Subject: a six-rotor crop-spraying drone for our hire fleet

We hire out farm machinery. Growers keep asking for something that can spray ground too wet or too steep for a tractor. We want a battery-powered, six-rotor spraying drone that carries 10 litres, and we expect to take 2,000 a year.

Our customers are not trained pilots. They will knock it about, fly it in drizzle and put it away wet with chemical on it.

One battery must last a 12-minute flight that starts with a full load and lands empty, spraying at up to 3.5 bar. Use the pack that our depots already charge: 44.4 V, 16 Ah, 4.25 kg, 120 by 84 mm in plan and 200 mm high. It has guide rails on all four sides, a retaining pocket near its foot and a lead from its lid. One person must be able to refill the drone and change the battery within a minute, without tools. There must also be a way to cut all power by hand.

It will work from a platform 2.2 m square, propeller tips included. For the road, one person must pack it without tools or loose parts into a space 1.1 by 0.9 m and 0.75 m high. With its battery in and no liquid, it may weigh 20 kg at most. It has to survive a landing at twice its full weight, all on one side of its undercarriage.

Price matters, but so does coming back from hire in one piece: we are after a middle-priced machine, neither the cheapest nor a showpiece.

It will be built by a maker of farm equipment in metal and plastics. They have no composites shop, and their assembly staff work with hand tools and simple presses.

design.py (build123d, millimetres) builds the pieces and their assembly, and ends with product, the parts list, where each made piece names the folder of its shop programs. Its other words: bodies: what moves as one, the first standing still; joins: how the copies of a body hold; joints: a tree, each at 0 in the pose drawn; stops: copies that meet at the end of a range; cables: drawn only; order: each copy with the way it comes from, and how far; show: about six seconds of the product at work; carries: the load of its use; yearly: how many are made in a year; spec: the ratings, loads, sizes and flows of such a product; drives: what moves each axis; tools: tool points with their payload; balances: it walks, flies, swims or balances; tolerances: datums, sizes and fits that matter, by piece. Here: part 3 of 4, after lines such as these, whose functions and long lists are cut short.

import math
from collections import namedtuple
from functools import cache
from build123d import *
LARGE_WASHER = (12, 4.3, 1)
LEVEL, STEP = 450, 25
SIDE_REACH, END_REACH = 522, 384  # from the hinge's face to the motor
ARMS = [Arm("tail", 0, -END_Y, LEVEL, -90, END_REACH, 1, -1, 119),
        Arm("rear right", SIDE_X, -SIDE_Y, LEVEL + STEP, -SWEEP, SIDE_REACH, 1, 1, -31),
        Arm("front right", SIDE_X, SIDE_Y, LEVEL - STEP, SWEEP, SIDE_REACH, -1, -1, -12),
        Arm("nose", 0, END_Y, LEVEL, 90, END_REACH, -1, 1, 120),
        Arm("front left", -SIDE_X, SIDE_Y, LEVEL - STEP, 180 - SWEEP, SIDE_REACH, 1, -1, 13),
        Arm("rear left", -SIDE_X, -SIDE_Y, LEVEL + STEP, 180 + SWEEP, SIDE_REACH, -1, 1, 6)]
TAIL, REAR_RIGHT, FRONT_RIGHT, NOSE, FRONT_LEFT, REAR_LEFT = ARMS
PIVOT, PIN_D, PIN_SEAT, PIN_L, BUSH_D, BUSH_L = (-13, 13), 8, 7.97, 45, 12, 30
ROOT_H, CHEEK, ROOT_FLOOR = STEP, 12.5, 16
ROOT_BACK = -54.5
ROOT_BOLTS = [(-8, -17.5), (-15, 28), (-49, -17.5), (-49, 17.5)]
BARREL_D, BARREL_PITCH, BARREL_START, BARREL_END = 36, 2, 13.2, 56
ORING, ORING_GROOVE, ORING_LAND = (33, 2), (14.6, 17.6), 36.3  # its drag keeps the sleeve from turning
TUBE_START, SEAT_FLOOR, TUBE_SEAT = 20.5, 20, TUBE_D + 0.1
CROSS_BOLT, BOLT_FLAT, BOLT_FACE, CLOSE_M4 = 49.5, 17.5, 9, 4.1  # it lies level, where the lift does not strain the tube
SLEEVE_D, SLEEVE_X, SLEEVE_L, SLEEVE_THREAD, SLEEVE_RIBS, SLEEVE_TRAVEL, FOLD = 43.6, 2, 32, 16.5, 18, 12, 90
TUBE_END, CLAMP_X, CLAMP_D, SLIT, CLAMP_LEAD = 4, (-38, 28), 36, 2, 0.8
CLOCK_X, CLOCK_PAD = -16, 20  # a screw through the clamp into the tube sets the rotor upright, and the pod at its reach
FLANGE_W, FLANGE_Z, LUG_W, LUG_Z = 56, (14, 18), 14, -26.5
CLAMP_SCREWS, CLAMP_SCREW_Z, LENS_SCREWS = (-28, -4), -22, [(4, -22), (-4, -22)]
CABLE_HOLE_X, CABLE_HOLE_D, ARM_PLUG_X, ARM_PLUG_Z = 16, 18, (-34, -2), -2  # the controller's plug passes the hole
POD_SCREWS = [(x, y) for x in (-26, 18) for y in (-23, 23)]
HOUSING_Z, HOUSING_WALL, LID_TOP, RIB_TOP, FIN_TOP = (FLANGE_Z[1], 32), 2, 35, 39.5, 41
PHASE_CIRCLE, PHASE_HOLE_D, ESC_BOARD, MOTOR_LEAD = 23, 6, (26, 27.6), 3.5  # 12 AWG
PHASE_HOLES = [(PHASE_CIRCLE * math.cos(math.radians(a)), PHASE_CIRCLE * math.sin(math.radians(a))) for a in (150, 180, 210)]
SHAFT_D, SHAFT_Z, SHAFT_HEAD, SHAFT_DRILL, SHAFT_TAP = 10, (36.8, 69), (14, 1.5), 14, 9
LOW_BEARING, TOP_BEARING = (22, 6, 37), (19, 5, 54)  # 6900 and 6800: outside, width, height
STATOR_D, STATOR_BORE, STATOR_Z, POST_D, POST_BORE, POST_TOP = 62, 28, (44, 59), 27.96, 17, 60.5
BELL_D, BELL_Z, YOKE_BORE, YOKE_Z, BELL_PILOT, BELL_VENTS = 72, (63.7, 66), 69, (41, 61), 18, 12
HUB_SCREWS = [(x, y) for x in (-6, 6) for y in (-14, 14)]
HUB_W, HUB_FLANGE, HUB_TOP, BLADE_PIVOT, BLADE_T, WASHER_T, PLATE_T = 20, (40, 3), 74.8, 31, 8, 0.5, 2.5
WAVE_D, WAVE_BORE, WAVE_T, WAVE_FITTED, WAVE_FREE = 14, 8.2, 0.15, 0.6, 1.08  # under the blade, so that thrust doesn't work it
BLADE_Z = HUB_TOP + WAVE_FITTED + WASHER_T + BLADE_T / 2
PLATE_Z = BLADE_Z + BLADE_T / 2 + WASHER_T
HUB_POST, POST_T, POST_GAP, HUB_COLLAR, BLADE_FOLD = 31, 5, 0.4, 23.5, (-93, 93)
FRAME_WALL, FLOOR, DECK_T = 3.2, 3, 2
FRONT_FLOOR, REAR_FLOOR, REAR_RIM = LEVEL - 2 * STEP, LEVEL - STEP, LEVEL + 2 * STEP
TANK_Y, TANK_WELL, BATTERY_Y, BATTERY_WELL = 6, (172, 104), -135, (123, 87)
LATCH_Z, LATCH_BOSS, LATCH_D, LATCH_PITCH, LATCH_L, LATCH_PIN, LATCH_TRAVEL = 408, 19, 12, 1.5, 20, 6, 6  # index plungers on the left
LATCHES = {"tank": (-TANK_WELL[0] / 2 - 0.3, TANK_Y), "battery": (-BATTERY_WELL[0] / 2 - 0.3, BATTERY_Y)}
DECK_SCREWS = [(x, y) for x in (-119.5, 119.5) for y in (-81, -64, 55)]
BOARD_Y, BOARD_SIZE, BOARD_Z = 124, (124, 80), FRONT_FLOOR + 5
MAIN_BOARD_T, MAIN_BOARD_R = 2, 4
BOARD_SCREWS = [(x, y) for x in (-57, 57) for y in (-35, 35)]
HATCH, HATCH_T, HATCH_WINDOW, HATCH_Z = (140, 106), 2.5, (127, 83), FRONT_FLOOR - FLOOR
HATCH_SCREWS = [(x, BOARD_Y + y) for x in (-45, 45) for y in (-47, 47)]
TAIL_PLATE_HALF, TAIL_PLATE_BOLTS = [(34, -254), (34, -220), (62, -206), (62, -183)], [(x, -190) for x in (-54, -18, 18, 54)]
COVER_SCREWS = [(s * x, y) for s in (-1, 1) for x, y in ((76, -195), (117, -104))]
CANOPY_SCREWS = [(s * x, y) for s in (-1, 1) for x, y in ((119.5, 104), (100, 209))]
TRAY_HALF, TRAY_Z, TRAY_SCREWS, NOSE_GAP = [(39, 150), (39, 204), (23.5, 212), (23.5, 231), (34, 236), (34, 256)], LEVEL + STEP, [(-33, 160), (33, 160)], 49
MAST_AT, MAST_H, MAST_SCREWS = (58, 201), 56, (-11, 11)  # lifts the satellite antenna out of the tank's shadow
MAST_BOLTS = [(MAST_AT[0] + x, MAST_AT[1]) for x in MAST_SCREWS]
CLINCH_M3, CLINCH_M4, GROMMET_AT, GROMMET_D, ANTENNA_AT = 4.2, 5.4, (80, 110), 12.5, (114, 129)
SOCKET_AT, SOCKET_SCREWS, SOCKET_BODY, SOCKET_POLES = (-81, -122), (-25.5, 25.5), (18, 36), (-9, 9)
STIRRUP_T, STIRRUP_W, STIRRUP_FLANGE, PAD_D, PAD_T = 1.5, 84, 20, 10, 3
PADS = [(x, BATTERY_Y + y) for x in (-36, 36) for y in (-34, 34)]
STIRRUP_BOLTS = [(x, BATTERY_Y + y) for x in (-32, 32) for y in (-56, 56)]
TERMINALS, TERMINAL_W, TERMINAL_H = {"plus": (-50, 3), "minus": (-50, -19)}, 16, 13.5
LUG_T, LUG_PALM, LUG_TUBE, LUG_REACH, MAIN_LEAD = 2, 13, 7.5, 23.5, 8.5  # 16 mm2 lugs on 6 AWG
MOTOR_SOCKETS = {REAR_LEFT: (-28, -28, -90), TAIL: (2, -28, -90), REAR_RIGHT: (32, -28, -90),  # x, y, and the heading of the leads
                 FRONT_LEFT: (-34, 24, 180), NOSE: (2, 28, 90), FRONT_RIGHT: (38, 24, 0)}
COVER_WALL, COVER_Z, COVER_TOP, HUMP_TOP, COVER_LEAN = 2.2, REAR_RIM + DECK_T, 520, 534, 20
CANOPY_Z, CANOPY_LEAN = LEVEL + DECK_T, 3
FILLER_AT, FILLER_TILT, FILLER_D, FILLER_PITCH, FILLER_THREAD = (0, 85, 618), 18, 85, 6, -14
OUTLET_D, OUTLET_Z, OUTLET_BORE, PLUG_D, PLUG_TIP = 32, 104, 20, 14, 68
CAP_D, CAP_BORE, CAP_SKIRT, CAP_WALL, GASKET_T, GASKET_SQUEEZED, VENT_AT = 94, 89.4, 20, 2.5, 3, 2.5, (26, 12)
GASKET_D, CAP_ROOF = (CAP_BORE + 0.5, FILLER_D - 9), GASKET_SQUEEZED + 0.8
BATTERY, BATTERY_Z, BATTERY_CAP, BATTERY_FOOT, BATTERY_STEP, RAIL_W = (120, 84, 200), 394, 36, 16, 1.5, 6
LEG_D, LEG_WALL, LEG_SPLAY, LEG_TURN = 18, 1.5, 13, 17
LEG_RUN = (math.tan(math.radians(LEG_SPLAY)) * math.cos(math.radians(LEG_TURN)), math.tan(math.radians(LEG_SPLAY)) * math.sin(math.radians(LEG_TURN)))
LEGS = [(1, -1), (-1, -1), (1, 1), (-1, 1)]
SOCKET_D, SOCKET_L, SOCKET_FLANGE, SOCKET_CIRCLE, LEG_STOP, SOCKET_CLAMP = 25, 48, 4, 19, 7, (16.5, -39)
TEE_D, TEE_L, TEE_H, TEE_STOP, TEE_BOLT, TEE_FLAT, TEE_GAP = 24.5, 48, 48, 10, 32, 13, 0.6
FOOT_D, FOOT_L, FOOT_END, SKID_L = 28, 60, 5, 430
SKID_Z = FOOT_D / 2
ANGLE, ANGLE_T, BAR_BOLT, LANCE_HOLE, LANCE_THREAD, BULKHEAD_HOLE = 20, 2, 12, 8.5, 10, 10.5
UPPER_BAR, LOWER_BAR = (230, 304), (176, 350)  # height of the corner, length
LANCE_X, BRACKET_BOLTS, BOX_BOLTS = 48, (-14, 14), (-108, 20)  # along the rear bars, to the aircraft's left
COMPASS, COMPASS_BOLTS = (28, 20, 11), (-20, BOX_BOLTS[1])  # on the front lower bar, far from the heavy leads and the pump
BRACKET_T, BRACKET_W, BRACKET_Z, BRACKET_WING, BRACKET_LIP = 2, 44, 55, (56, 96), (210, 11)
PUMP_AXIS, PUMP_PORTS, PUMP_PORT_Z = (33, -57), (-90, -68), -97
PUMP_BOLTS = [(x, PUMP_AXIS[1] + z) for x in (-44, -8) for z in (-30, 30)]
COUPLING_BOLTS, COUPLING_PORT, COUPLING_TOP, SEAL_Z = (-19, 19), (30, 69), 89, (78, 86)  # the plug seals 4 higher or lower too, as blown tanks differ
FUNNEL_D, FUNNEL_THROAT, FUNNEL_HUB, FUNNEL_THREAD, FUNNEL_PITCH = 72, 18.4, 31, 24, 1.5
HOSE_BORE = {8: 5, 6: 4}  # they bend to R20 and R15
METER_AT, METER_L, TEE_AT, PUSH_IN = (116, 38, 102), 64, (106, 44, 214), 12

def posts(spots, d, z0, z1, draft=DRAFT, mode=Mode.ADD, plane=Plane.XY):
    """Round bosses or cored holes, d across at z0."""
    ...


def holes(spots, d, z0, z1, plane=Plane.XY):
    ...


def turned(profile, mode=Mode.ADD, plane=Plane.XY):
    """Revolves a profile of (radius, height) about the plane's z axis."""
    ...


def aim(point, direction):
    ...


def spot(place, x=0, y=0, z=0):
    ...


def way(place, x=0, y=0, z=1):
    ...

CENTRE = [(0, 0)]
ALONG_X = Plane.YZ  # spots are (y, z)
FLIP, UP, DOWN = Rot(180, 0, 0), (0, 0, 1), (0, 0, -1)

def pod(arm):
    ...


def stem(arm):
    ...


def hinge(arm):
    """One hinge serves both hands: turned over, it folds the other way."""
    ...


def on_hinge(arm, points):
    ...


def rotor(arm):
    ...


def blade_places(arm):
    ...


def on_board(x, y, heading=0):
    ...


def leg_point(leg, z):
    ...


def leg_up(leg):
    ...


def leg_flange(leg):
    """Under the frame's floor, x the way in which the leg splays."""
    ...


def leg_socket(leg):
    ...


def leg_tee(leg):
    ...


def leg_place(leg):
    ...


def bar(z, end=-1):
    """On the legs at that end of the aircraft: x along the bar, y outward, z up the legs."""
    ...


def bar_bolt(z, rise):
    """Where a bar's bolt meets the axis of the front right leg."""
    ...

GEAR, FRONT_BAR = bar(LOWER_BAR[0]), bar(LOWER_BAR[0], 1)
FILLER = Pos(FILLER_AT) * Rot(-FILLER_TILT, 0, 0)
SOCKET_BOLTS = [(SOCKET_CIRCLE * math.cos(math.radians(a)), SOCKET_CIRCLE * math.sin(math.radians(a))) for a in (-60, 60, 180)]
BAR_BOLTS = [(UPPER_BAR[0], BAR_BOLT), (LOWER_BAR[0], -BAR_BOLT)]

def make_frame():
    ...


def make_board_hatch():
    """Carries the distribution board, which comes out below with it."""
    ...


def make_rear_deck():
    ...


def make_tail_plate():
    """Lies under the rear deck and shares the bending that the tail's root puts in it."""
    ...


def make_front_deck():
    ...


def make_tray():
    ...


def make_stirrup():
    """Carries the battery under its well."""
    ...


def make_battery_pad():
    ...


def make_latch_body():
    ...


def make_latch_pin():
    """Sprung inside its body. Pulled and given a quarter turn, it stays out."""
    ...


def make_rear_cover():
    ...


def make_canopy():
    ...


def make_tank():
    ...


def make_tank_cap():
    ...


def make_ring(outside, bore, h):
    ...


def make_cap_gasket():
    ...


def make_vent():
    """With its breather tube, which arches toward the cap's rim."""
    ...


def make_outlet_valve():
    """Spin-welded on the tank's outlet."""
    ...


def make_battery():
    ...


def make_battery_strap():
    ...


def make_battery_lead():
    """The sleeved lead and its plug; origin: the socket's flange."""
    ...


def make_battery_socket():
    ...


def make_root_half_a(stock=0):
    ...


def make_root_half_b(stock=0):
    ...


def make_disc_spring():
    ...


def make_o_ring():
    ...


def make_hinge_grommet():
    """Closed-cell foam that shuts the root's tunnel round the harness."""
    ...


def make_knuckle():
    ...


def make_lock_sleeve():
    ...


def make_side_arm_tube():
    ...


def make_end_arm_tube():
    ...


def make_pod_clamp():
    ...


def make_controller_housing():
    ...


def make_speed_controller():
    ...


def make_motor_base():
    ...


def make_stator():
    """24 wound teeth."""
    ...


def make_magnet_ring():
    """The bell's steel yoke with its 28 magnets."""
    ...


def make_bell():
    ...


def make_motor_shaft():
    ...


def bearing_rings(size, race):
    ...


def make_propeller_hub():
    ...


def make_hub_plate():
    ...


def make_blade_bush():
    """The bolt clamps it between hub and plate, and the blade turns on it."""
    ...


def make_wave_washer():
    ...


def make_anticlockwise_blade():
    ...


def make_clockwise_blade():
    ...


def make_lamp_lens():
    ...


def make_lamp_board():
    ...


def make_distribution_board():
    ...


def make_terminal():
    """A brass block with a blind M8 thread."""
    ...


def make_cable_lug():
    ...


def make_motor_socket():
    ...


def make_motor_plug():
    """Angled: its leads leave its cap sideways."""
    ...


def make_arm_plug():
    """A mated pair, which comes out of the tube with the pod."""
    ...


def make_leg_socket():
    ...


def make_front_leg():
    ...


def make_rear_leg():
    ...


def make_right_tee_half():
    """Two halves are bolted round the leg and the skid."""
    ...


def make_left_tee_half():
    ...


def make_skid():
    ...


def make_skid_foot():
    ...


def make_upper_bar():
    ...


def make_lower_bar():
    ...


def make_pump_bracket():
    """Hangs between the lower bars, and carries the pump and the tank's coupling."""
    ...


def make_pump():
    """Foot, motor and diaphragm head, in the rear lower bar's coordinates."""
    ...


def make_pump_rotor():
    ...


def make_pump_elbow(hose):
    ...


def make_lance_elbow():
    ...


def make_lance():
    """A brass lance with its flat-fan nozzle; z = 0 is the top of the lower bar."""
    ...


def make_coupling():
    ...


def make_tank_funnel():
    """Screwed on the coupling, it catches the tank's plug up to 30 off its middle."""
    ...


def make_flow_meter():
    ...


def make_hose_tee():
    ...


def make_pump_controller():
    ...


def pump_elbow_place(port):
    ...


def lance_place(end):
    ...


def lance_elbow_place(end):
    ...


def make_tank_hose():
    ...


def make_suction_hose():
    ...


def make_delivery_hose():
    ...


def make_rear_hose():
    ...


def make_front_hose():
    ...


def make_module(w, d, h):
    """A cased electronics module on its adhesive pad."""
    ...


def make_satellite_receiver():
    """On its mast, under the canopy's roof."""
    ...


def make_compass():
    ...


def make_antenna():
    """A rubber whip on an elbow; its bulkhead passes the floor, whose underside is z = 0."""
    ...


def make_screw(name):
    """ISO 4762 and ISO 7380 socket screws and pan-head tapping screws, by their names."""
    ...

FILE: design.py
def make_nut(d, flats, hexagon, h):
    with BuildPart() as nut:
        with BuildSketch():
            RegularPolygon(flats / 2, 6, major_radius=False)
        extrude(amount=hexagon)
        if h > hexagon:
            posts(CENTRE, flats - 0.4, hexagon, h, 15)
        holes(CENTRE, d, 0, h)
    return nut.part


def make_clinch_nut(d, shank, body, h):
    with BuildPart() as nut:
        turned([(d / 2, -0.9), (shank / 2, -0.9), (shank / 2, 0), (body / 2, 0), (body / 2, h), (d / 2, h)])
    return nut.part


def make_grommet(hole, bore, panel, barb):
    """Its head lies on z = 0, and its barb catches under the panel."""
    r = hole / 2
    with BuildPart() as grommet:
        turned([(bore / 2, -panel - 1.2), (r - 0.3, -panel - 1.2), (r + barb, -panel), (r, -panel), (r, 0), (r + 1.5, 0), (r + 1.5, 1.2), (bore / 2, 1.2)])
    return grommet.part


def make_pivot_pin():
    r = PIN_D / 2
    with BuildPart() as pin:
        turned([(0, 0), (r - 0.3, 0), (r, 1.2), (r, PIN_L - 0.6), (r - 0.6, PIN_L), (0, PIN_L)])
    return pin.part


# ======================================================================== assembly

ARM_NUMBERS = list(enumerate(ARMS, 1))
SIDE_ARMS, END_ARMS = [a for a in ARMS if a.reach == SIDE_REACH], [TAIL, NOSE]
FLIGHT_CONTROLLER, FLIGHT_CONTROLLER_AT = (54, 40, 18), (0, 171, TRAY_Z + DECK_T)
MODULE, MODULE_AT = (46, 32, 14), (60, 171, CANOPY_Z)
BARS = [(z, rise, end) for z, rise in reversed(BAR_BOLTS) for end in (-1, 1)]
LENS = Pos(CLAMP_X[1], 0, 0) * Location(ALONG_X)
OUTWARD, INWARD, SIDEWAYS = Rot(-90, 0, 0), Rot(90, 0, 0), Rot(0, 90, 0)  # z along +y, -y, +x
LATCH_PLACES = [Pos(x - LATCH_L, y, LATCH_Z) * Rot(0, -90, 0) for x, y in LATCHES.values()]
LUG_PLACES = [on_board(x, y, 180) * Pos(0, 0, TERMINAL_H) for x, y in TERMINALS.values()]
PLUG_PLACES = [on_board(*MOTOR_SOCKETS[a]) * Rot(0, 0, 90) for a in ARMS]

# name: standard, places of the heads, and the grip if a locknut goes under the work.
# Root bolts take 2 N m and blade bolts 4; those that pass through a tube or squeeze one take 1.2.
BOLTS = {
    "Stirrup bolt": ("ISO7380 M4x12", [Pos(x, y, REAR_FLOOR) for x, y in STIRRUP_BOLTS], FLOOR + STIRRUP_T),
    "Leg socket bolt": ("ISO7380 M4x16", [leg_flange(leg) * Pos(x, y, FLOOR) for leg in LEGS for x, y in SOCKET_BOLTS], FLOOR + SOCKET_FLANGE),
    "Leg clamp bolt": ("ISO4762 M4x20", [leg_socket(leg) * Pos(SOCKET_CLAMP[0], 5.02, SOCKET_CLAMP[1]) * OUTWARD for leg in LEGS], 10.06),
    "Tee bolt": ("ISO4762 M4x35", [leg_tee(leg) * Pos(TEE_FLAT, 0, z) * SIDEWAYS for z in (TEE_BOLT, 0) for leg in LEGS], 2 * TEE_FLAT),
    "Bar bolt": ("ISO4762 M4x30", [bar(z, end) * Pos(s * bar_bolt(z, rise).X, ANGLE_T, rise) * OUTWARD for z, rise, end in BARS for s in (-1, 1)], ANGLE_T + LEG_D),
    "Bracket bolt": ("ISO7380 M4x12", [bar(LOWER_BAR[0], end) * Pos(x, ANGLE_T + BRACKET_T, -BAR_BOLT) * OUTWARD for end in (-1, 1) for x in BRACKET_BOLTS], ANGLE_T + BRACKET_T),
    "Pump bolt": ("ISO7380 M4x12", [GEAR * Pos(x, ANGLE_T + BRACKET_T + 3, z) * OUTWARD for x, z in PUMP_BOLTS], BRACKET_T + 3),
    "Coupling bolt": ("ISO7380 M4x12", [Pos(0, TANK_Y + y, BRACKET_Z + BRACKET_T + 3) for y in COUPLING_BOLTS], BRACKET_T + 3),
    "Controller bolt": ("ISO7380 M4x12", [GEAR * Pos(x, BAR_BOLT, 2.5) for x in BOX_BOLTS], ANGLE_T + 2.5),
    "Compass bolt": ("ISO7380 M4x12", [FRONT_BAR * Pos(x, BAR_BOLT, 2.5) for x in COMPASS_BOLTS], ANGLE_T + 2.5),
    "Root bolt": ("ISO4762 M4x65", [Pos(x, y, a.z + ROOT_H + DECK_T) for a in ARMS[1:] for x, y in on_hinge(a, ROOT_BOLTS)], DECK_T + 2 * ROOT_H + FLOOR + LARGE_WASHER[2]),
    "Tail root bolt": ("ISO4762 M4x90", [Pos(x, y, COVER_Z) for x, y in on_hinge(TAIL, ROOT_BOLTS)], DECK_T + STEP + 2 * ROOT_H + FLOOR + LARGE_WASHER[2]),
    "Tail plate bolt": ("ISO7380 M4x12", [Pos(x, y, COVER_Z) for x, y in TAIL_PLATE_BOLTS], 2 * DECK_T),
    "Cross bolt": ("ISO4762 M4x45", [hinge(a) * Pos(CROSS_BOLT, BOLT_FLAT, 0) * OUTWARD * Rot(0, 0, 30) for a in ARMS], 2 * BOLT_FLAT),
    "Board screw": ("TAPPING 2.9x9.5", [Pos(x, BOARD_Y + y, BOARD_Z + MAIN_BOARD_T) for x, y in BOARD_SCREWS], None),
    "Hatch screw": ("TAPPING 3.5x13", [Pos(x, y, HATCH_Z - HATCH_T) * FLIP for x, y in HATCH_SCREWS], None),
    "Deck screw": ("TAPPING 4.2x16", [Pos(x, y, CANOPY_Z) for x, y in DECK_SCREWS], None),
    "Tray screw, thread lock": ("ISO7380 M4x30", [Pos(x, y, TRAY_Z + DECK_T) for x, y in TRAY_SCREWS], None),
    "Socket screw, locking patch": ("ISO7380 M3x8", [Pos(SOCKET_AT[0], SOCKET_AT[1] + y, COVER_Z + 3) for y in SOCKET_SCREWS], None),
    "Cover screw, locking patch": ("ISO7380 M3x8", [Pos(x, y, z + COVER_WALL) for spots, z in ((COVER_SCREWS, COVER_Z), (CANOPY_SCREWS, CANOPY_Z)) for x, y in spots], None),
    "Mast screw, locking patch": ("ISO7380 M3x8", [Pos(x, y, CANOPY_Z + COVER_WALL) for x, y in MAST_BOLTS], None),
    "Terminal screw, locking patch": ("ISO7380 M8x12", [p * Pos(0, 0, LUG_T) for p in LUG_PLACES], None),
    "Clocking screw, thread lock": ("ISO7380 M4x8", [pod(a) * Pos(CLOCK_X, CLOCK_PAD, 0) * OUTWARD for a in ARMS], None),
    "Clamp screw, thread lock": ("ISO4762 M4x14", [pod(a) * Pos(x, -LUG_W / 2, CLAMP_SCREW_Z) * INWARD for a in ARMS for x in CLAMP_SCREWS], None),
    "Pod screw, thread lock": ("ISO4762 M3x25", [pod(a) * Pos(x, y, FLANGE_Z[0]) * FLIP for a in ARMS for x, y in POD_SCREWS], None),
    "Lens screw, locking patch": ("ISO7380 M3x8", [pod(a) * LENS * Pos(x, y, 2.5) for a in ARMS for x, y in LENS_SCREWS], None),
    "Shaft screw, thread lock": ("ISO7380 M4x8", [rotor(a) * Pos(0, 0, SHAFT_Z[0] - LARGE_WASHER[2]) * FLIP for a in ARMS], None),
    "Hub screw, thread lock": ("ISO4762 M3x8", [rotor(a) * Pos(x, y, BELL_Z[1] + HUB_FLANGE[1]) for a in ARMS for x, y in HUB_SCREWS], None),
    "Blade bolt, thread lock": ("ISO7380 M5x20", [p * Pos(0, 0, PLATE_Z + PLATE_T) for a in ARMS for p in blade_places(a)], None),
}
NUTS = [(name, k, place * Pos(0, 0, -grip) * FLIP) for name, (_, places, grip) in BOLTS.items() if grip for k, place in enumerate(places, 1)]
CLINCH_SPOTS = [(x, y, REAR_RIM) for x, y in COVER_SCREWS + [(SOCKET_AT[0], SOCKET_AT[1] + y) for y in SOCKET_SCREWS]] + [(x, y, LEVEL) for x, y in CANOPY_SCREWS + MAST_BOLTS]


def screws(name):
    standard, places, _ = BOLTS[name]
    return [place * make_screw(standard) for place in places]


def each(piece, places):
    return [place * piece for place in places]


if __name__ == "__main__":
    hinges, stems, pods, rotors = ([place(a) for a in ARMS] for place in (hinge, stem, pod, rotor))
    low_inner, low_outer = bearing_rings(LOW_BEARING, 13.8)
    top_inner, top_outer = bearing_rings(TOP_BEARING, 12.9)
    module_place = Pos(MODULE_AT) * Rot(0, 0, 90)
    assembly = Compound(children=[
        Location() * make_frame(),  # Frame-1
        Location() * make_rear_deck(),  # Rear deck-1
        Location() * make_tail_plate(),  # Tail plate-1
        Location() * make_front_deck(),  # Front deck-1
        Location() * make_tray(),  # Electronics tray-1
        Location() * make_board_hatch(),  # Board hatch-1
        Location() * make_stirrup(),  # Battery stirrup-1
        *each(make_battery_pad(), [Pos(x, y, BATTERY_Z - PAD_T) * FLIP for x, y in PADS]),  # Battery pad
        *each(make_latch_body(), LATCH_PLACES),  # Latch body
        *each(make_latch_pin(), LATCH_PLACES),  # Latch pin
        Location() * make_rear_cover(),  # Rear cover-1
        Location() * make_canopy(),  # Canopy-1
        *each(make_clinch_nut(3, CLINCH_M3, 6.3, 1.5), [Pos(p) * FLIP for p in CLINCH_SPOTS]),  # Clinch nut M3
        *each(make_clinch_nut(4, CLINCH_M4, 7.9, 2), [Pos(x, y, LEVEL) * FLIP for x, y in TRAY_SCREWS]),  # Clinch nut M4
        *each(make_ring(8, 4.3, STEP - DECK_T), [Pos(x, y, LEVEL + ROOT_H) for x, y in on_hinge(TAIL, ROOT_BOLTS)]),  # Tail spacer
        *each(make_ring(8, 4.3, STEP - DECK_T), [Pos(x, y, CANOPY_Z) for x, y in TRAY_SCREWS]),  # Tray spacer
        Pos(*GROMMET_AT, FRONT_FLOOR) * make_grommet(GROMMET_D, 7, FLOOR, 1.5),  # Grommet-1
        Pos(*ANTENNA_AT, FRONT_FLOOR - FLOOR) * make_antenna(),  # Antenna-1
        Pos(*ANTENNA_AT, FRONT_FLOOR) * make_nut(6, 10, 3.2, 3.2),  # Antenna nut, thread lock-1
        Pos(0, BOARD_Y, BOARD_Z) * make_distribution_board(),  # Distribution board-1
        *each(make_terminal(), [on_board(x, y) for x, y in TERMINALS.values()]),  # Power terminal
        *each(make_cable_lug(), LUG_PLACES),  # Cable lug
        *each(make_motor_socket(), PLUG_PLACES),  # Motor socket
        *each(make_motor_plug(), PLUG_PLACES),  # Motor plug
        Pos(FLIGHT_CONTROLLER_AT) * make_module(*FLIGHT_CONTROLLER),  # Flight controller-1
        Pos(*MAST_AT, CANOPY_Z) * make_satellite_receiver(),  # Satellite receiver-1
        FRONT_BAR * make_compass(),  # Compass-1
        module_place * make_module(*MODULE),  # Power module-1
        Pos(-MODULE_AT[0], *MODULE_AT[1:]) * Rot(0, 0, -90) * make_module(*MODULE),  # Radio receiver-1
        Pos(*SOCKET_AT, COVER_Z) * make_battery_socket(),  # Battery socket-1
        Pos(0, BATTERY_Y, BATTERY_Z) * make_battery(),  # Battery-1
        Pos(0, BATTERY_Y, BATTERY_Z + BATTERY[2]) * make_battery_strap(),  # Battery strap-1
        Pos(*SOCKET_AT, COVER_Z) * make_battery_lead(),  # Battery lead-1
        Location() * make_tank(),  # Tank-1
        FILLER * make_tank_cap(),  # Tank cap-1
        FILLER * Pos(0, 0, GASKET_SQUEEZED - GASKET_T) * make_cap_gasket(),  # Cap gasket-1
        FILLER * Pos(*VENT_AT, CAP_ROOF) * make_vent(),  # Vent-1
        Pos(0, TANK_Y, OUTLET_Z) * make_outlet_valve(),  # Outlet valve-1
        *each(make_root_half_a(), hinges),  # Root half A
        *each(make_root_half_b(), hinges),  # Root half B
        *each(make_ring(*LARGE_WASHER), [Pos(x, y, a.z - ROOT_H - FLOOR) * FLIP for a in ARMS for x, y in on_hinge(a, ROOT_BOLTS)]),  # Root washer
        *each(make_pivot_pin(), [h * Pos(*PIVOT, -PIN_L / 2) for h in hinges]),  # Pivot pin
        *each(make_ring(BUSH_D + 0.03, PIN_D + 0.04, BUSH_L), [h * Pos(*PIVOT, -BUSH_L / 2) for h in hinges]),  # Pivot bush
        *each(make_disc_spring(), [h * Pos(*PIVOT) * turn * Pos(0, 0, BUSH_L / 2) for h in hinges for turn in (FLIP, Location())]),  # Disc spring

        *each(make_hinge_grommet(), [h * Pos(ROOT_BACK + 1, 0, 0) * Location(ALONG_X) for h in hinges]),  # Hinge grommet
        *each(make_o_ring(), [s * Pos(sum(ORING_GROOVE) / 2, 0, 0) * SIDEWAYS for s in stems]),  # Sleeve O-ring
        *each(make_knuckle(), hinges),  # Knuckle
        *each(make_lock_sleeve(), [s * Pos(SLEEVE_X, 0, 0) * SIDEWAYS for s in stems]),  # Lock sleeve
        *each(make_side_arm_tube(), [stem(a) * Pos(TUBE_START, 0, 0) for a in SIDE_ARMS]),  # Side arm tube
        *each(make_end_arm_tube(), [stem(a) * Pos(TUBE_START, 0, 0) for a in END_ARMS]),  # End arm tube
        *each(make_pod_clamp(), pods),  # Pod clamp
        *each(make_controller_housing(), pods),  # Controller housing
        *each(make_grommet(CABLE_HOLE_D, 14, 8.5, 0.6), [p * Pos(CABLE_HOLE_X, 0, HOUSING_Z[0] + HOUSING_WALL) for p in pods]),  # Harness grommet
        *each(make_grommet(PHASE_HOLE_D, MOTOR_LEAD, LID_TOP - HOUSING_Z[1], 0.4), [p * Pos(x, y, HOUSING_Z[1]) * FLIP for p in pods for x, y in PHASE_HOLES]),  # Phase grommet
        *each(make_arm_plug(), [p * Pos(0, 0, ARM_PLUG_Z) for p in pods]),  # Arm plug
        *each(make_speed_controller(), pods),  # Speed controller
        *each(make_motor_base(), pods),  # Motor base
        *each(make_stator(), pods),  # Motor stator
        *each(low_outer, [p * Pos(0, 0, LOW_BEARING[2]) for p in pods]),  # Lower bearing outer ring
        *each(low_inner, [r * Pos(0, 0, LOW_BEARING[2]) for r in rotors]),  # Lower bearing inner ring
        *each(top_outer, [p * Pos(0, 0, TOP_BEARING[2]) for p in pods]),  # Upper bearing outer ring
        *each(top_inner, [r * Pos(0, 0, TOP_BEARING[2]) for r in rotors]),  # Upper bearing inner ring
        *each(make_lamp_lens(), [p * LENS for p in pods]),  # Lamp lens
        *each(make_lamp_board(), [p * LENS for p in pods]),  # Lamp board
        *each(make_bell(), rotors),  # Motor bell
        *each(make_magnet_ring(), rotors),  # Motor rotor
        *each(make_motor_shaft(), rotors),  # Motor shaft
        *each(make_ring(*LARGE_WASHER), [r * Pos(0, 0, SHAFT_Z[0]) * FLIP for r in rotors]),  # Shaft washer
        *each(make_propeller_hub(), rotors),  # Propeller hub
        *each(make_hub_plate(), [r * Pos(0, 0, PLATE_Z) for r in rotors]),  # Hub plate
        *each(make_blade_bush(), [p * Pos(0, 0, HUB_TOP) for a in ARMS for p in blade_places(a)]),  # Blade bush
        *each(make_wave_washer(), [p * Pos(0, 0, HUB_TOP) for a in ARMS for p in blade_places(a)]),  # Wave washer
        *each(make_ring(HUB_W - 2, WAVE_BORE, WASHER_T), [p * Pos(0, 0, z) for a in ARMS for z in (HUB_TOP + WAVE_FITTED, PLATE_Z - WASHER_T) for p in blade_places(a)]),  # Blade washer
        *each(make_anticlockwise_blade(), [p * Pos(0, 0, BLADE_Z) for a in ARMS if a.spin > 0 for p in blade_places(a)]),  # Propeller blade CCW
        *each(make_clockwise_blade(), [p * Pos(0, 0, BLADE_Z) for a in ARMS if a.spin < 0 for p in blade_places(a)]),  # Propeller blade CW
        *each(make_leg_socket(), map(leg_socket, LEGS)),  # Leg socket
        *each(make_rear_leg(), map(leg_place, LEGS[:2])),  # Rear leg
        *each(make_front_leg(), map(leg_place, LEGS[2:])),  # Front leg
        *each(make_right_tee_half(), map(leg_tee, LEGS)),  # Skid tee right half
        *each(make_left_tee_half(), map(leg_tee, LEGS)),  # Skid tee left half
        *each(make_skid(), [Pos(leg_point(leg, SKID_Z).X, 0, SKID_Z) * Rot(0, -leg[0] * math.degrees(math.atan(LEG_RUN[0])), 0) for leg in LEGS[:2]]),  # Skid
        *each(make_skid_foot(), [aim((leg_point(leg, SKID_Z).X, leg[1] * SKID_L / 2, SKID_Z), (0, leg[1], 0)) for leg in LEGS]),  # Skid foot
        *each(make_lower_bar(), [bar(LOWER_BAR[0], end) for end in (-1, 1)]),  # Lower bar
        *each(make_upper_bar(), [bar(UPPER_BAR[0], end) for end in (-1, 1)]),  # Upper bar
        Location() * make_pump_bracket(),  # Pump bracket-1
        GEAR * make_pump(),  # Pump-1
        GEAR * Pos(0, *PUMP_AXIS) * SIDEWAYS * make_pump_rotor(),  # Pump rotor-1
        GEAR * make_pump_controller(),  # Pump controller-1
        pump_elbow_place(0) * make_pump_elbow(8),  # Inlet elbow-1
        pump_elbow_place(1) * make_pump_elbow(6),  # Outlet elbow-1
        Pos(0, TANK_Y, 0) * make_coupling(),  # Tank coupling-1
        Pos(0, TANK_Y, 0) * make_tank_funnel(),  # Tank funnel-1
        Pos(METER_AT) * make_flow_meter(),  # Flow meter-1
        Pos(TEE_AT) * make_hose_tee(),  # Hose tee-1
        *each(make_lance(), map(lance_place, (-1, 1))),  # Spray lance
        *each(make_nut(LANCE_THREAD, 16, 5, 5), map(lance_place, (-1, 1))),  # Lance nut, thread lock
        *each(make_lance_elbow(), map(lance_elbow_place, (-1, 1))),  # Lance elbow
        Location() * make_tank_hose(),  # Tank hose-1
        Location() * make_suction_hose(),  # Suction hose-1
        Location() * make_delivery_hose(),  # Delivery hose-1
        Location() * make_rear_hose(),  # Rear hose-1
        Location() * make_front_hose(),  # Front hose-1
        *screws("Stirrup bolt"),  # Stirrup bolt
        *screws("Leg socket bolt"),  # Leg socket bolt
        *screws("Leg clamp bolt"),  # Leg clamp bolt
        *screws("Tee bolt"),  # Tee bolt
        *screws("Bar bolt"),  # Bar bolt
        *screws("Bracket bolt"),  # Bracket bolt
        *screws("Pump bolt"),  # Pump bolt
        *screws("Coupling bolt"),  # Coupling bolt
        *screws("Controller bolt"),  # Controller bolt
        *screws("Compass bolt"),  # Compass bolt
        *screws("Root bolt"),  # Root bolt
        *screws("Tail root bolt"),  # Tail root bolt
        *screws("Tail plate bolt"),  # Tail plate bolt
        *screws("Cross bolt"),  # Cross bolt
        *screws("Board screw"),  # Board screw
        *screws("Hatch screw"),  # Hatch screw
        *screws("Deck screw"),  # Deck screw
        *screws("Tray screw, thread lock"),  # Tray screw, thread lock
        *screws("Socket screw, locking patch"),  # Socket screw, locking patch
        *screws("Cover screw, locking patch"),  # Cover screw, locking patch
        *screws("Mast screw, locking patch"),  # Mast screw, locking patch
        *screws("Terminal screw, locking patch"),  # Terminal screw, locking patch
        *screws("Clocking screw, thread lock"),  # Clocking screw, thread lock
        *screws("Clamp screw, thread lock"),  # Clamp screw, thread lock
        *screws("Pod screw, thread lock"),  # Pod screw, thread lock
        *screws("Lens screw, locking patch"),  # Lens screw, locking patch
        *screws("Shaft screw, thread lock"),  # Shaft screw, thread lock
        *screws("Hub screw, thread lock"),  # Hub screw, thread lock
        *screws("Blade bolt, thread lock"),  # Blade bolt, thread lock
        *each(make_nut(4, 7, 3.2, 5), [place for _, _, place in NUTS]),  # Locknut
    ])


# ======================================================================== product

def of(name, k, count=1):
    """The copies of a piece that belong to the k-th arm, leg or bar."""
    return [f"{name}-{(k - 1) * count + n}" for n in range(1, count + 1)]


def nut_of(name, k):
    return f"Locknut-{[n[:2] for n in NUTS].index((name, k)) + 1}"


def tube_of(arm):
    return f"Side arm tube-{SIDE_ARMS.index(arm) + 1}" if arm in SIDE_ARMS else f"End arm tube-{END_ARMS.index(arm) + 1}"


def blades_of(arm):
    return of("Propeller blade CCW" if arm.spin > 0 else "Propeller blade CW", [a for a in ARMS if a.spin == arm.spin].index(arm) + 1, 2)


def leg_of(k):
    return f"Rear leg-{k}" if k < 3 else f"Front leg-{k - 2}"


def made(folder, material, finish, **more):
    return {"folder": folder, "material": material, "finish": finish, **more}


def bought(name, material, finish, grams, **more):
    return {"bought": name, "material": material, "finish": finish, "grams": grams, **more}


def thread(male, d, pitch, start, end):
    return {"male": male, "d": d, "pitch": pitch, "from": start, "to": end}


NYLON, DIE_CAST, SHEET, STRONG = "PA6-GF30", "aluminium A380", "aluminium 5052-H32", "aluminium 6061-T6"
BLACK, BLACK_METAL, ANODISED, ORANGE = "black plastic", "black paint", "black anodised", "#f08a30 plastic"
MOTOR = "frameless brushless outrunner motor 6215, 180 KV, 44.4 V, 1.5 N m, sensorless"
PACK = "hard-case lithium battery pack 12S 44.4 V 16 Ah with protection board, thermistor, strap and plug"
LATCH = "index plunger M12x1.5, pin 6, travel 6, with rest position"
PUMP = "diaphragm pump with brushless motor 44.4 V 60 W, 5 l/min, 6 bar, IP67"

PIECES = {
    "Frame": made("frame", NYLON, BLACK),
    "Rear deck": made("rear_deck", SHEET, ANODISED),
    "Tail plate": made("tail_plate", STRONG, ANODISED),
    "Front deck": made("front_deck", STRONG, ANODISED),
    "Electronics tray": made("electronics_tray", STRONG, ANODISED),
    "Board hatch": made("board_hatch", NYLON, BLACK),
    "Battery stirrup": made("battery_stirrup", SHEET, ANODISED),
    "Rear cover": made("rear_cover", "ASA", ORANGE),
    "Canopy": made("canopy", "ASA", ORANGE),
    "Tank": made("tank", "HDPE", "white plastic"),
    "Tank cap": made("tank_cap", "PP", BLACK),
    "Cap gasket": made("cap_gasket", "rubber EPDM", "black rubber"),
    "Tank funnel": made("tank_funnel", "acetal (POM)", BLACK),
    "Hinge grommet": made("hinge_grommet", "foam", "black rubber"),
    "Root half A": made("root_half_a", DIE_CAST, BLACK_METAL),
    "Root half B": made("root_half_b", DIE_CAST, BLACK_METAL),
    "Knuckle": made("knuckle", DIE_CAST, BLACK_METAL, threads=[thread(True, BARREL_D, BARREL_PITCH, (ORING_GROOVE[1], 0, 0), (BARREL_END - 1, 0, 0))]),
    "Lock sleeve": made("lock_sleeve", NYLON, BLACK, threads=[thread(False, BARREL_D, BARREL_PITCH, (0, 0, SLEEVE_THREAD), (0, 0, SLEEVE_L))]),
    "Side arm tube": made("side_arm_tube", STRONG, ANODISED),
    "End arm tube": made("end_arm_tube", STRONG, ANODISED),
    "Pod clamp": made("pod_clamp", STRONG, ANODISED),
    "Controller housing": made("controller_housing", DIE_CAST, BLACK_METAL),
    "Motor base": made("motor_base", DIE_CAST, BLACK_METAL),
    "Motor bell": made("motor_bell", DIE_CAST, BLACK_METAL),
    "Motor shaft": made("motor_shaft", "stainless steel 303", "stainless steel"),
    "Propeller hub": made("propeller_hub", DIE_CAST, BLACK_METAL),
    "Hub plate": made("hub_plate", SHEET, ANODISED),
    "Blade bush": made("blade_bush", "stainless steel 303", "stainless steel"),
    "Propeller blade CCW": made("blade_ccw", NYLON, "#dcdce0 plastic"),
    "Propeller blade CW": made("blade_cw", NYLON, "#dcdce0 plastic"),
    "Lamp lens": made("lamp_lens", "PC", "#5fe0c8 plastic"),
    "Lamp board": made("lamp_board", "FR4", "green"),
    "Distribution board": made("distribution_board", "FR4", "green"),
    "Leg socket": made("leg_socket", NYLON, BLACK),
    "Rear leg": made("rear_leg", STRONG, ANODISED),
    "Front leg": made("front_leg", STRONG, ANODISED),
    "Skid tee right half": made("tee_right", NYLON, BLACK),
    "Skid tee left half": made("tee_left", NYLON, BLACK),
    "Skid": made("skid", STRONG, ANODISED),
    "Skid foot": made("skid_foot", "rubber EPDM", "black rubber"),
    "Lower bar": made("lower_bar", STRONG, ANODISED),
    "Upper bar": made("upper_bar", STRONG, ANODISED),
    "Pump bracket": made("pump_bracket", SHEET, ANODISED),
    "Motor stator": bought(MOTOR, "copper", "copper", 190),
    "Motor rotor": bought(MOTOR, "steel", BLACK_METAL, 105),
    "Speed controller": bought("potted speed controller 80 A, 12S 44.4 V, field-oriented, with 12 V lamp output", "FR4", "green plastic", 55),
    **{f"{level} bearing {ring} ring": {"bought": f"BEARING {size}"} for level, size in (("Lower", 6900), ("Upper", 6800)) for ring in ("inner", "outer")},
    **{name: bought("large washer ISO7093 M4, 12 x 1", "stainless steel", "stainless steel", 0.8) for name in ("Shaft washer", "Root washer")},
    "Blade washer": bought("stainless shim washer 8.2 x 18 x 0.5", "stainless steel", "stainless steel", 0.8),
    "Wave washer": bought("wave spring washer 8 x 14 x 0.15, for 8 mm shaft, 25 N", "stainless spring steel 301", "stainless steel", 0.12, flexible=True),
    "Pivot pin": bought("hardened dowel pin 8 m6 x 45, stainless steel C1, ISO 8734", "stainless steel 420, hardened", "stainless steel", 17.6),
    "Pivot bush": bought("solid bronze bush CuSn8, 8 x 12 s6 x 30", "bronze", "bronze", 16.6),
    "Disc spring": bought("disc spring DIN 2093 A 20, 20 x 10.2 x 1.1, free height 1.55, stainless", "stainless spring steel 301", "stainless steel", 2),
    "Sleeve O-ring": {"bought": "ORING 33x2", "material": "rubber EPDM"},
    "Battery pad": {"bought": "FOOT 10x3"},
    "Latch body": bought(LATCH, "stainless steel", "stainless steel", 16, threads=[thread(True, LATCH_D, LATCH_PITCH, (0, 0, 0), (0, 0, -LATCH_L))]),
    "Latch pin": bought(LATCH, "stainless steel", BLACK, 16),
    "Power terminal": bought("press-fit power terminal M8, 350 A, tinned brass", "brass", "tin", 24, threads=[thread(False, 8, 1.25, (0, 0, TERMINAL_H), (0, 0, 2))]),
    "Cable lug": bought("bare ring terminal 16 mm2, M8", "copper", "tin", 4.5),
    "Motor socket": bought("XT60 board socket, 30 A, 60 A peak", "PA6", "yellow plastic", 3),
    "Motor plug": bought("angled XT60 plug with potted cap, 30 A, 60 A peak", "PA6", "yellow plastic", 5),
    "Arm plug": bought("in-line XT60 plug and socket with two signal pins, 30 A, 60 A peak", "PA6", "yellow plastic", 8),
    "Tail spacer": bought("aluminium round spacer M4 x 23, plain, outside 8", "aluminium", BLACK_METAL, 2.2),
    "Tray spacer": bought("aluminium round spacer M4 x 23, plain, outside 8", "aluminium", BLACK_METAL, 2.2),
    "Clinch nut M3": {"bought": "CLINCH M3"},
    "Clinch nut M4": {"bought": "CLINCH M4"},
    "Locknut": {"bought": "ISO10511 M4", "finish": "stainless steel"},
    "Lance nut, thread lock": {"bought": "ISO4035 M10x1", "finish": "stainless steel"},
    "Grommet": bought("split rubber grommet 7 x 12.5 x 3", "rubber EPDM", "black rubber", 0.8),
    "Harness grommet": bought("split rubber grommet 14 x 18 x 8.5", "rubber EPDM", "black rubber", 1.4),
    "Phase grommet": bought("open rubber grommet 3.5 x 6 x 3", "rubber EPDM", "black rubber", 0.2),
    "Flight controller": bought("flight controller 5 V 3 W with gyroscopes, accelerometers and barometer", "ABS", BLACK, 65),
    "Satellite receiver": bought("satellite receiver 5 V 0.5 W, on its mast", "ABS", BLACK, 30),
    "Compass": bought("potted compass sensor 5 V 0.1 W, CAN bus, IP67", "ABS", BLACK, 10),
    "Power module": bought("power module 44.4 V to 5 V 3 A with voltage sensing", "aluminium", BLACK_METAL, 40),
    "Radio receiver": bought("radio receiver 2.4 GHz 5 V 1 W", "ABS", "grey plastic", 22),
    "Antenna": bought("whip antenna 2.4 GHz with M6 bulkhead", "TPU", BLACK, 10, threads=[thread(True, 6, 1, (0, 0, 9), (0, 0, 0))]),
    "Antenna nut, thread lock": {"bought": "ISO4035 M6", "finish": "stainless steel"},
    "Battery socket": bought("anti-spark battery socket 180 A, 400 A peak, panel mount", "PA6", "yellow plastic", 40),
    "Battery": bought(PACK, "PC-ABS", "#cfd0d4 plastic", 4130),
    "Battery strap": bought(PACK, "PA6", "#77787c plastic", 10),
    "Battery lead": bought(PACK, "PA6", BLACK, 110),
    "Vent": bought("snap-in tank vent valve, 8 mm hole", "rubber EPDM", "black rubber", 2),
    "Outlet valve": bought("spin-weld tank outlet with strainer and self-closing coupling plug", "HDPE", BLACK, 22),
    "Tank coupling": bought("coupling socket 14 mm with O-rings and 8 mm push-in port", "acetal", BLACK, 28,
                            threads=[thread(True, FUNNEL_THREAD, FUNNEL_PITCH, *[(0, 0, z - 0.5) for z in SEAL_Z])]),
    "Pump": bought(PUMP, "PA6", BLACK, 300, threads=[thread(False, 10, 1, (x, PUMP_AXIS[0], PUMP_AXIS[1] - 26), (x, PUMP_AXIS[0], PUMP_AXIS[1] - 18)) for x in PUMP_PORTS]),
    "Pump rotor": bought(PUMP, "steel", BLACK_METAL, 90),
    "Pump controller": bought("potted pump controller 44.4 V 2 A with flow meter input", "ABS", "#1d5c86 plastic", 110),
    **{name: bought(f"push-in elbow M10x1, {hose} mm tube", "acetal", "#d8404a plastic", 10, threads=[thread(True, 10, 1, (0, 0, 14), (0, 0, 21))]) for name, hose in (("Inlet elbow", 8), ("Outlet elbow", 6))},
    "Lance elbow": bought("push-in reducing elbow, 8 to 6 mm tube", "acetal", "#1d5c86 plastic", 7),
    "Hose tee": bought("push-in tee, 6 mm tube", "acetal", BLACK, 8),
    "Flow meter": bought("Hall flow meter 5 V, 0.3 to 6 l/min, 8 mm push-in ports", "brass", "brass", 70),
    "Spray lance": bought("spray lance 8 mm with M10x1 bulkhead thread, drip stop and flat-fan nozzle", "brass", "brass", 75, threads=[thread(True, LANCE_THREAD, 1, (0, 0, 10), (0, 0, -ANGLE_T))]),
    **{f"{name} hose": bought(f"polyurethane hose {d} x {HOSE_BORE[d]}, 10 bar", "TPU", "black rubber", grams, tube=d)
       for name, d, grams in (("Tank", 8, 3), ("Suction", 8, 9), ("Delivery", 6, 5), ("Rear", 6, 12), ("Front", 6, 3))},
    **{name: {"bought": standard, "finish": "stainless steel"} for name, (standard, _, _) in BOLTS.items()},
}

BODIES = {"frame": [], "tank": ["Tank-1", "Outlet valve-1"], "cap": ["Tank cap-1", "Cap gasket-1", "Vent-1"],
          "battery": ["Battery-1", "Battery strap-1", "Battery lead-1"], "pump rotor": ["Pump rotor-1"], "tank latch": ["Latch pin-1"], "battery latch": ["Latch pin-2"]}
JOINS = [["Cap gasket-1", "Tank cap-1", "press"], ["Vent-1", "Tank cap-1", "snap"], ["Outlet valve-1", "Tank-1", "weld"], ["Grommet-1", "Frame-1", "snap"],
         # the pack comes with its strap screwed to its lid, and its lead soldered inside
         ["Battery strap-1", "Battery-1", "glue"], ["Battery lead-1", "Battery-1", "glue"],
         # the three modules stick on foam pads, which aren't drawn
         ["Flight controller-1", "Electronics tray-1", "glue"], ["Power module-1", "Front deck-1", "glue"], ["Radio receiver-1", "Front deck-1", "glue"],
         *[[pad, "Battery stirrup-1", "glue"] for pad in of("Battery pad", 1, len(PADS))],
         *[[f"Power terminal-{k}", "Distribution board-1", "press"] for k in (1, 2)],
         *[[f"Clinch nut M3-{k}", "Rear deck-1" if z == REAR_RIM else "Front deck-1", "press"] for k, (_, _, z) in enumerate(CLINCH_SPOTS, 1)],
         *[[f"Clinch nut M4-{k}", "Front deck-1", "press"] for k in (1, 2)],
         *[[f"Leg socket-{k}", leg_of(k), "clamp"] for k in (1, 2, 3, 4)],
         *[[f"Skid foot-{k}", f"Skid-{2 - k % 2}", "press"] for k in (1, 2, 3, 4)],
         # push-in fittings hold lances and hoses by a toothed collet and seal them by an O-ring
         *[[f"Lance elbow-{k}", f"Spray lance-{k}", "press"] for k in (1, 2)],
         *[[f"{hose} hose-1", fitting, "press"] for hose, ends in (
             ("Tank", ("Tank coupling-1", "Flow meter-1")), ("Suction", ("Flow meter-1", "Inlet elbow-1")), ("Delivery", ("Outlet elbow-1", "Hose tee-1")),
             ("Rear", ("Hose tee-1", "Lance elbow-1")), ("Front", ("Hose tee-1", "Lance elbow-2"))) for fitting in ends]]
JOINTS = [
    {"name": "tank", "type": "slide", "on": "frame", "moves": "tank", "at": (0, TANK_Y, LEVEL), "axis": UP, "range": [0, 400], "comes_out": True, "after": {"tank latch": LATCH_TRAVEL},
     "holds_by": ["Latch pin-1", "Tank-1"]},
    {"name": "cap", "type": "screw", "on": "tank", "moves": "cap", "at": FILLER_AT, "axis": way(FILLER), "pitch": FILLER_PITCH, "range": [0, 360 * (CAP_SKIRT + 1) / FILLER_PITCH], "comes_out": True},
    {"name": "battery", "type": "slide", "on": "frame", "moves": "battery", "at": (0, BATTERY_Y, LEVEL), "axis": UP, "range": [0, 170], "comes_out": True, "after": {"battery latch": LATCH_TRAVEL},
     "holds_by": ["Latch pin-2", "Battery-1"]},
    *[{"name": f"{load} latch", "type": "slide", "on": "frame", "moves": f"{load} latch", "at": spot(place), "axis": way(place), "range": [0, LATCH_TRAVEL],
       "holds_by": [f"Latch body-{k}", f"Latch pin-{k}"]} for k, (load, place) in enumerate(zip(LATCHES, LATCH_PLACES), 1)],
    {"name": "pump", "type": "hinge", "on": "frame", "moves": "pump rotor", "at": spot(GEAR, 0, *PUMP_AXIS), "axis": (1, 0, 0)}]
STOPS = [{"joint": "tank", "at": 0, "between": ["Tank-1", "Front deck-1"]}, {"joint": "battery", "at": 0, "between": ["Battery-1", "Battery pad-1"]}]
DRIVES = [{"joint": "pump", "by": ["Pump-1", "Pump rotor-1"], "rated": 0.15, "peak": 0.3, "speed": 18000}]
UNLOCKED = 360 * SLEEVE_TRAVEL / BARREL_PITCH


def setting(joint, value, *arms):
    return {f"{a.name} {joint}": value for a in arms}


def unlock(*arms):
    return setting("lock", UNLOCKED, *arms)


def folded(*arms):
    return {**unlock(*arms), **setting("fold", FOLD, *arms)}


def stowed(*arms, turns=0, outward=False):
    """Both blades folded and laid along their arm."""
    values = {}
    for a in arms:
        values |= {f"{a.name} rotor": 360 * turns + a.spin * (a.heading + (-90 if outward else 90) - a.blades) % 360, f"{a.name} blade 1": 90 * a.spin, f"{a.name} blade 2": -90 * a.spin}
    return values


# Packed, the left arms cross beside the body on their stops, and the right ones cross between nose and tail, which both fold to the right.
# The disc springs keep a folded arm at any angle.
CROSSED, SPIN_TURNS = 67, 5
RIGHT_CROSSED = {**unlock(REAR_RIGHT, FRONT_RIGHT), **stowed(REAR_RIGHT, FRONT_RIGHT), **setting("fold", CROSSED, REAR_RIGHT, FRONT_RIGHT)}
FOLD_AFTER = {FRONT_RIGHT: folded(REAR_RIGHT), FRONT_LEFT: folded(REAR_LEFT), TAIL: {**stowed(TAIL), **RIGHT_CROSSED}, NOSE: {**stowed(NOSE), **RIGHT_CROSSED}}
FRONT_OUT = stowed(FRONT_RIGHT, FRONT_LEFT, turns=SPIN_TURNS, outward=True)
SHOW = [{"light": True, "seconds": 0.1}, {"move": {"pump": 360 * SPIN_TURNS, **setting("rotor", 360 * SPIN_TURNS, *ARMS)}, "seconds": 2.4, "steady": True},
        {"move": {f"{load} latch": LATCH_TRAVEL for load in LATCHES}, "seconds": 0.1},
        {"move": {"tank": 150, "battery": 110}, "seconds": 0.5}, {"move": {"tank": 0, "battery": 0}, "seconds": 0.5},
        {"move": {f"{load} latch": 0 for load in LATCHES}, "seconds": 0.1},
        {"move": {**unlock(*ARMS), **stowed(TAIL, NOSE, REAR_RIGHT, REAR_LEFT, turns=SPIN_TURNS), **FRONT_OUT}, "seconds": 0.6},
        {"move": setting("fold", FOLD, REAR_RIGHT, REAR_LEFT), "seconds": 0.6},
        {"move": {"front left fold": FOLD, "front right fold": CROSSED}, "seconds": 0.6},
        {"move": {"rear right fold": CROSSED, **{f"{a.name} rotor": FRONT_OUT[f"{a.name} rotor"] - 180 * a.spin * a.fold for a in (FRONT_RIGHT, FRONT_LEFT)}}, "seconds": 0.4},
        {"move": setting("fold", FOLD, NOSE, TAIL), "seconds": 0.6}]
for k, arm in ARM_NUMBERS:
    n = arm.name
    BODIES[f"{n} arm"] = [tube_of(arm), nut_of("Cross bolt", k), *of("Clamp screw, thread lock", k, 2), *of("Pod screw, thread lock", k, 4), *of("Lens screw, locking patch", k, 2), *of("Phase grommet", k, 3), *[
        f"{piece}-{k}" for piece in ("Knuckle", "Pivot bush", "Cross bolt", "Pod clamp", "Controller housing", "Speed controller", "Motor base", "Motor stator",
                                     "Lower bearing outer ring", "Upper bearing outer ring", "Lamp lens", "Lamp board", "Harness grommet", "Arm plug", "Sleeve O-ring", "Clocking screw, thread lock")]]
    BODIES[f"{n} sleeve"] = of("Lock sleeve", k)
    BODIES[f"{n} rotor"] = [*of("Hub screw, thread lock", k, 4), *of("Blade bolt, thread lock", k, 2), *of("Blade washer", k, 4), *of("Blade bush", k, 2), *of("Wave washer", k, 2), *[
        f"{piece}-{k}" for piece in ("Motor bell", "Motor rotor", "Motor shaft", "Shaft washer", "Shaft screw, thread lock", "Lower bearing inner ring",
                                     "Upper bearing inner ring", "Propeller hub", "Hub plate")]]
    # the speed controller is potted in, and the bearings' inner rings are a push fit
    JOINS += [[f"{a}-{k}", f"{b}-{k}", how] for a, b, how in (
        ("Pivot pin", "Root half A", "press"), ("Pivot pin", "Root half B", "press"), ("Pivot bush", "Knuckle", "press"), ("Speed controller", "Controller housing", "glue"),
        ("Motor stator", "Motor base", "glue"), ("Lower bearing outer ring", "Motor base", "press"), ("Upper bearing outer ring", "Motor base", "press"),
        ("Lower bearing inner ring", "Motor shaft", "press"), ("Upper bearing inner ring", "Motor shaft", "press"), ("Motor shaft", "Motor bell", "press"),
        ("Motor rotor", "Motor bell", "glue"), ("Lamp board", "Lamp lens", "glue"), ("Harness grommet", "Pod clamp", "snap"),
        ("Hinge grommet", "Root half A", "glue"), ("Motor plug", "Motor socket", "press"))]
    JOINS += [[grommet, f"Motor base-{k}", "snap"] for grommet in of("Phase grommet", k, 3)] + [[f"Motor socket-{k}", "Distribution board-1", "solder"]]
    JOINS += [[tube_of(arm), f"Knuckle-{k}", "glue"], [f"Pod clamp-{k}", tube_of(arm), "clamp"]]
    JOINTS += [
        {"name": f"{n} fold", "type": "hinge", "on": "frame", "moves": f"{n} arm", "at": spot(hinge(arm), *PIVOT), "axis": way(hinge(arm)), "range": [0, FOLD],
         "after": {**unlock(arm), **FOLD_AFTER.get(arm, {})}, "holds_by": [f"Disc spring-{2 * k}", f"Pivot bush-{k}"]},
        {"name": f"{n} lock", "type": "screw", "on": f"{n} arm", "moves": f"{n} sleeve", "at": spot(stem(arm)), "axis": way(stem(arm), 1, 0, 0), "pitch": BARREL_PITCH, "range": [0, UNLOCKED],
         "holds_by": [f"Sleeve O-ring-{k}", f"Lock sleeve-{k}"]},
        {"name": f"{n} rotor", "type": "hinge", "on": f"{n} arm", "moves": f"{n} rotor", "at": spot(pod(arm), z=STATOR_Z[0]), "axis": (0, 0, arm.spin)}]
    STOPS += [{"joint": f"{n} fold", "at": at, "between": [f"Knuckle-{k}", f"Root half A-{k}"]} for at in (0, FOLD)]
    STOPS += [{"joint": f"{n} lock", "at": 0, "between": [f"Lock sleeve-{k}", f"Root half A-{k}"]}, {"joint": f"{n} lock", "at": UNLOCKED, "between": [f"Lock sleeve-{k}", f"Cross bolt-{k}"]}]
    DRIVES += [{"joint": f"{n} rotor", "by": [f"Motor stator-{k}", f"Motor rotor-{k}"], "rated": 1.5, "peak": 3, "speed": 37200}]
    for j, (blade, place) in enumerate(zip(blades_of(arm), blade_places(arm)), 1):
        BODIES[f"{n} blade {j}"] = [blade]
        # the friction comes from the wave washer, which presses the blade between its two shims
        JOINTS += [{"name": f"{n} blade {j}", "type": "hinge", "on": f"{n} rotor", "moves": f"{n} blade {j}", "at": spot(place, z=BLADE_Z), "axis": (0, 0, arm.spin),
                    "range": BLADE_FOLD, "holds_by": [of("Blade washer", k, 4)[j + 1], blade]}]


# ---- order of assembly

def put(copies, direction=UP, travel=40):
    return {"put": [copies] if isinstance(copies, str) else copies, "from": direction, "travel": travel}


def group(name, *steps):
    return {"group": name, "steps": list(steps)}


def fasten(name, numbers=None, room=0, aside=None, washers=None):
    """Steps for these screws, those together that point one way, and for their washers and nuts, which may come a longer way and from aside."""
    standard, places, grip = BOLTS[name]
    ways = {}
    for k in numbers or range(1, len(places) + 1):
        ways.setdefault(tuple(round(v, 5) for v in way(places[k - 1])), []).append(k)
    length = float(standard.rpartition("x")[2])
    steps = [put([f"{name}-{k}" for k in ks], w, length + 2) for w, ks in ways.items()]
    for w, ks in ways.items() if grip else ():
        off = tuple(Vector(w) * (grip - length - 2 - room))
        steps += [{"put": copies, "path": [off, aside] if aside else [off]} for copies in (washers, [nut_of(name, k) for k in ks]) if copies]
    return steps


def share(k, count):
    return range((k - 1) * count + 1, k * count + 1)


def first(*copies):
    return {"put": list(copies)}


AFT, AHEAD, DOWN_THE_LEGS = way(GEAR, 0, 1, 0), way(bar(0, 1), 0, 1, 0), way(GEAR, 0, 0, -1)
ORDER = [first("Frame-1"), put("Grommet-1", UP, 8), put("Antenna-1", DOWN), put("Antenna nut, thread lock-1", UP, 60), put("Battery stirrup-1", DOWN), *fasten("Stirrup bolt"),
         put(of("Battery pad", 1, len(PADS)), UP, 120), put(of("Leg socket", 1, 4), DOWN), *fasten("Leg socket bolt")]
for k, leg in enumerate(LEGS, 1):
    ORDER += [put(leg_of(k), tuple(-leg_up(leg)), 60)]
for k in (1, 2):
    right, left = (way(leg_tee(LEGS[k - 1]), s, 0, 0) for s in (1, -1))
    ORDER += [put([f"Skid tee left half-{k}", f"Skid tee right half-{k + 2}"], left), put(f"Skid-{k}", right), put([f"Skid tee right half-{k}", f"Skid tee left half-{k + 2}"], right)]
ORDER += [*fasten("Leg clamp bolt"), *fasten("Tee bolt"),
          put(of("Skid foot", 1, 2), (0, -1, 0), 70), put(of("Skid foot", 2, 2), (0, 1, 0), 70),
          put("Lower bar-1", AFT), *fasten("Bar bolt", (1, 2)), put("Pump bracket-1", DOWN_THE_LEGS, 30), put("Lower bar-2", (1, 0, 0), 380), *fasten("Bar bolt", (3, 4)),
          *fasten("Bracket bolt", room=30, aside=(280, 0, 0)), put("Tank coupling-1"), *fasten("Coupling bolt"), put("Tank funnel-1"),
          group("pump", first("Pump-1", "Pump rotor-1"), put("Outlet elbow-1", DOWN_THE_LEGS, 12), put("Inlet elbow-1", DOWN_THE_LEGS, 12)), put("@pump", AFT), *fasten("Pump bolt", room=20, aside=(280, 0, 0)),
          put("Pump controller-1", way(GEAR)), *fasten("Controller bolt"), put("Compass-1", way(FRONT_BAR)), *fasten("Compass bolt"),
          put("Upper bar-1", AFT), put("Upper bar-2", AHEAD), *fasten("Bar bolt", range(5, 9))]
for k, end in ((1, -1), (2, 1)):
    up = way(lance_place(end))
    ORDER += [{"put": [f"Lance nut, thread lock-{k}"], "from": up, "travel": 10}, put(f"Spray lance-{k}", tuple(-v for v in up), 90), put(f"Lance elbow-{k}", up, 20)]
ORDER += [{"put": ["Tank hose-1"], "in_place": "threaded"}, put("Flow meter-1", (1, 0, 0), 15), {"put": ["Delivery hose-1"], "in_place": "threaded"}, put("Hose tee-1", UP, 15),
          {"put": ["Suction hose-1", "Rear hose-1", "Front hose-1"], "in_place": "threaded"},
          group("board", first("Distribution board-1"), put(of("Power terminal", 1, 2) + of("Motor socket", 1, len(ARMS)))),
          group("hatch", first("Board hatch-1"), put("@board"), *fasten("Board screw")), put("@hatch", DOWN), *fasten("Hatch screw")]
for k, arm in ARM_NUMBERS:
    up, (lower, upper) = way(hinge(arm)), of("Disc spring", k, 2)
    ORDER += [group(f"knuckle {k}", first(f"Knuckle-{k}"), put(f"Pivot bush-{k}", up), put(f"Sleeve O-ring-{k}", way(stem(arm), 1, 0, 0), 50)),
              group(f"hinge {k}", first(f"Root half B-{k}"), put(f"Pivot pin-{k}", up, 50), put(lower, up, 50), put(f"@knuckle {k}", up, 50), put(upper, up),
                    put(f"Hinge grommet-{k}", up), put(f"Root half A-{k}", up)), put(f"@hinge {k}", UP, 90)]
# With the bays open, each harness is plugged on the board from above, laid in its lane, and passed plug first through its knuckle; then the decks go on.
ORDER += [put(of("Motor plug", 1, len(ARMS))), put(of("Cable lug", 1, 2)), *fasten("Terminal screw, locking patch"), put(of("Tail spacer", 1, 4)),
          group("front deck", first("Front deck-1"), put(of("Clinch nut M3", 2, 6) + of("Clinch nut M4", 1, 2), DOWN, 5)), put("@front deck", UP, 60),
          group("rear deck", first("Rear deck-1"), put(of("Clinch nut M3", 1, 6), DOWN, 5), put("Tail plate-1", DOWN), *fasten("Tail plate bolt")), put("@rear deck", UP, 60), put("Battery socket-1"), *fasten("Socket screw, locking patch"),
          put(of("Tray spacer", 1, 2)), put("Electronics tray-1"), *fasten("Tail root bolt", washers=of("Root washer", 1, 4)), *fasten("Deck screw"), *fasten("Tray screw, thread lock")]
for k, arm in enumerate(ARMS[1:], 1):
    ORDER += fasten("Root bolt", share(k, 4), 30, way(stem(arm), 160, 0, 0), of("Root washer", k + 1, 4))
for k, arm in ARM_NUMBERS:
    out = way(stem(arm), 1, 0, 0)
    ORDER += [put(f"Lock sleeve-{k}", out, 60), put(tube_of(arm), out, 50), *fasten("Cross bolt", [k]),
              group(f"bell {k}", first(f"Motor bell-{k}"), put(f"Motor shaft-{k}"), put(f"Motor rotor-{k}", DOWN)),
              # A tube anvil comes up through the empty lower seat and backs the upper inner ring while the shaft goes in.
              # The lower bearing follows under a punch that bears on both its rings, with the base and the shaft's head on the nest.
              group(f"motor {k}", first(f"Motor base-{k}"), put(of("Phase grommet", k, 3), DOWN), put([f"Upper bearing outer ring-{k}", f"Upper bearing inner ring-{k}"]),
                    put(f"Motor stator-{k}"), put(f"@bell {k}"), put([f"Lower bearing outer ring-{k}", f"Lower bearing inner ring-{k}"], DOWN),
                    put(f"Shaft washer-{k}", DOWN), *fasten("Shaft screw, thread lock", [k])),
              group(f"lamp {k}", first(f"Lamp lens-{k}"), put(f"Lamp board-{k}", tuple(-v for v in out), 10)),
              group(f"pod {k}", first(f"Pod clamp-{k}"), put(f"Controller housing-{k}"), put(f"Harness grommet-{k}"), put(f"Speed controller-{k}"), put(f"@motor {k}"),
                    *fasten("Pod screw, thread lock", share(k, 4))),
              put(f"Arm plug-{k}", out, 50), put(f"@pod {k}", out, 90), *fasten("Clocking screw, thread lock", [k]), *fasten("Clamp screw, thread lock", share(k, 2)),
              put(f"@lamp {k}", out, 20), *fasten("Lens screw, locking patch", share(k, 2))]
ORDER += [*[put([f"Latch body-{k}", f"Latch pin-{k}"], way(place)) for k, place in enumerate(LATCH_PLACES, 1)],
          put(["Flight controller-1", "Power module-1", "Radio receiver-1"]), put("Satellite receiver-1"), *fasten("Mast screw, locking patch"),
          put(["Rear cover-1", "Canopy-1"], UP, 110), *fasten("Cover screw, locking patch"),
          group("cap", first("Tank cap-1"), put("Vent-1", way(FILLER), 10), put("Cap gasket-1", way(FILLER, z=-1), 30)),
          group("tank", first("Tank-1"), put("Outlet valve-1", DOWN, 50), {**put("@cap", way(FILLER), 30), "lead": FILLER_PITCH, "at": FILLER_AT}),
          *[{**put(copies, UP, travel), "aside": {f"Latch pin-{k}": (-LATCH_TRAVEL, 0, 0)}} for k, copies, travel in ((1, "@tank", 500), (2, BODIES["battery"], 200))]]
for k, arm in ARM_NUMBERS:
    washers = of("Blade washer", k, 4)
    ORDER += [group(f"propeller {k}", first(f"Propeller hub-{k}"), put(of("Blade bush", k, 2)), put(of("Wave washer", k, 2)), put(washers[:2]), put(blades_of(arm)), put(washers[2:]), put(f"Hub plate-{k}"),
                    *fasten("Blade bolt, thread lock", share(k, 2))), put(f"@propeller {k}"), *fasten("Hub screw, thread lock", share(k, 4))]
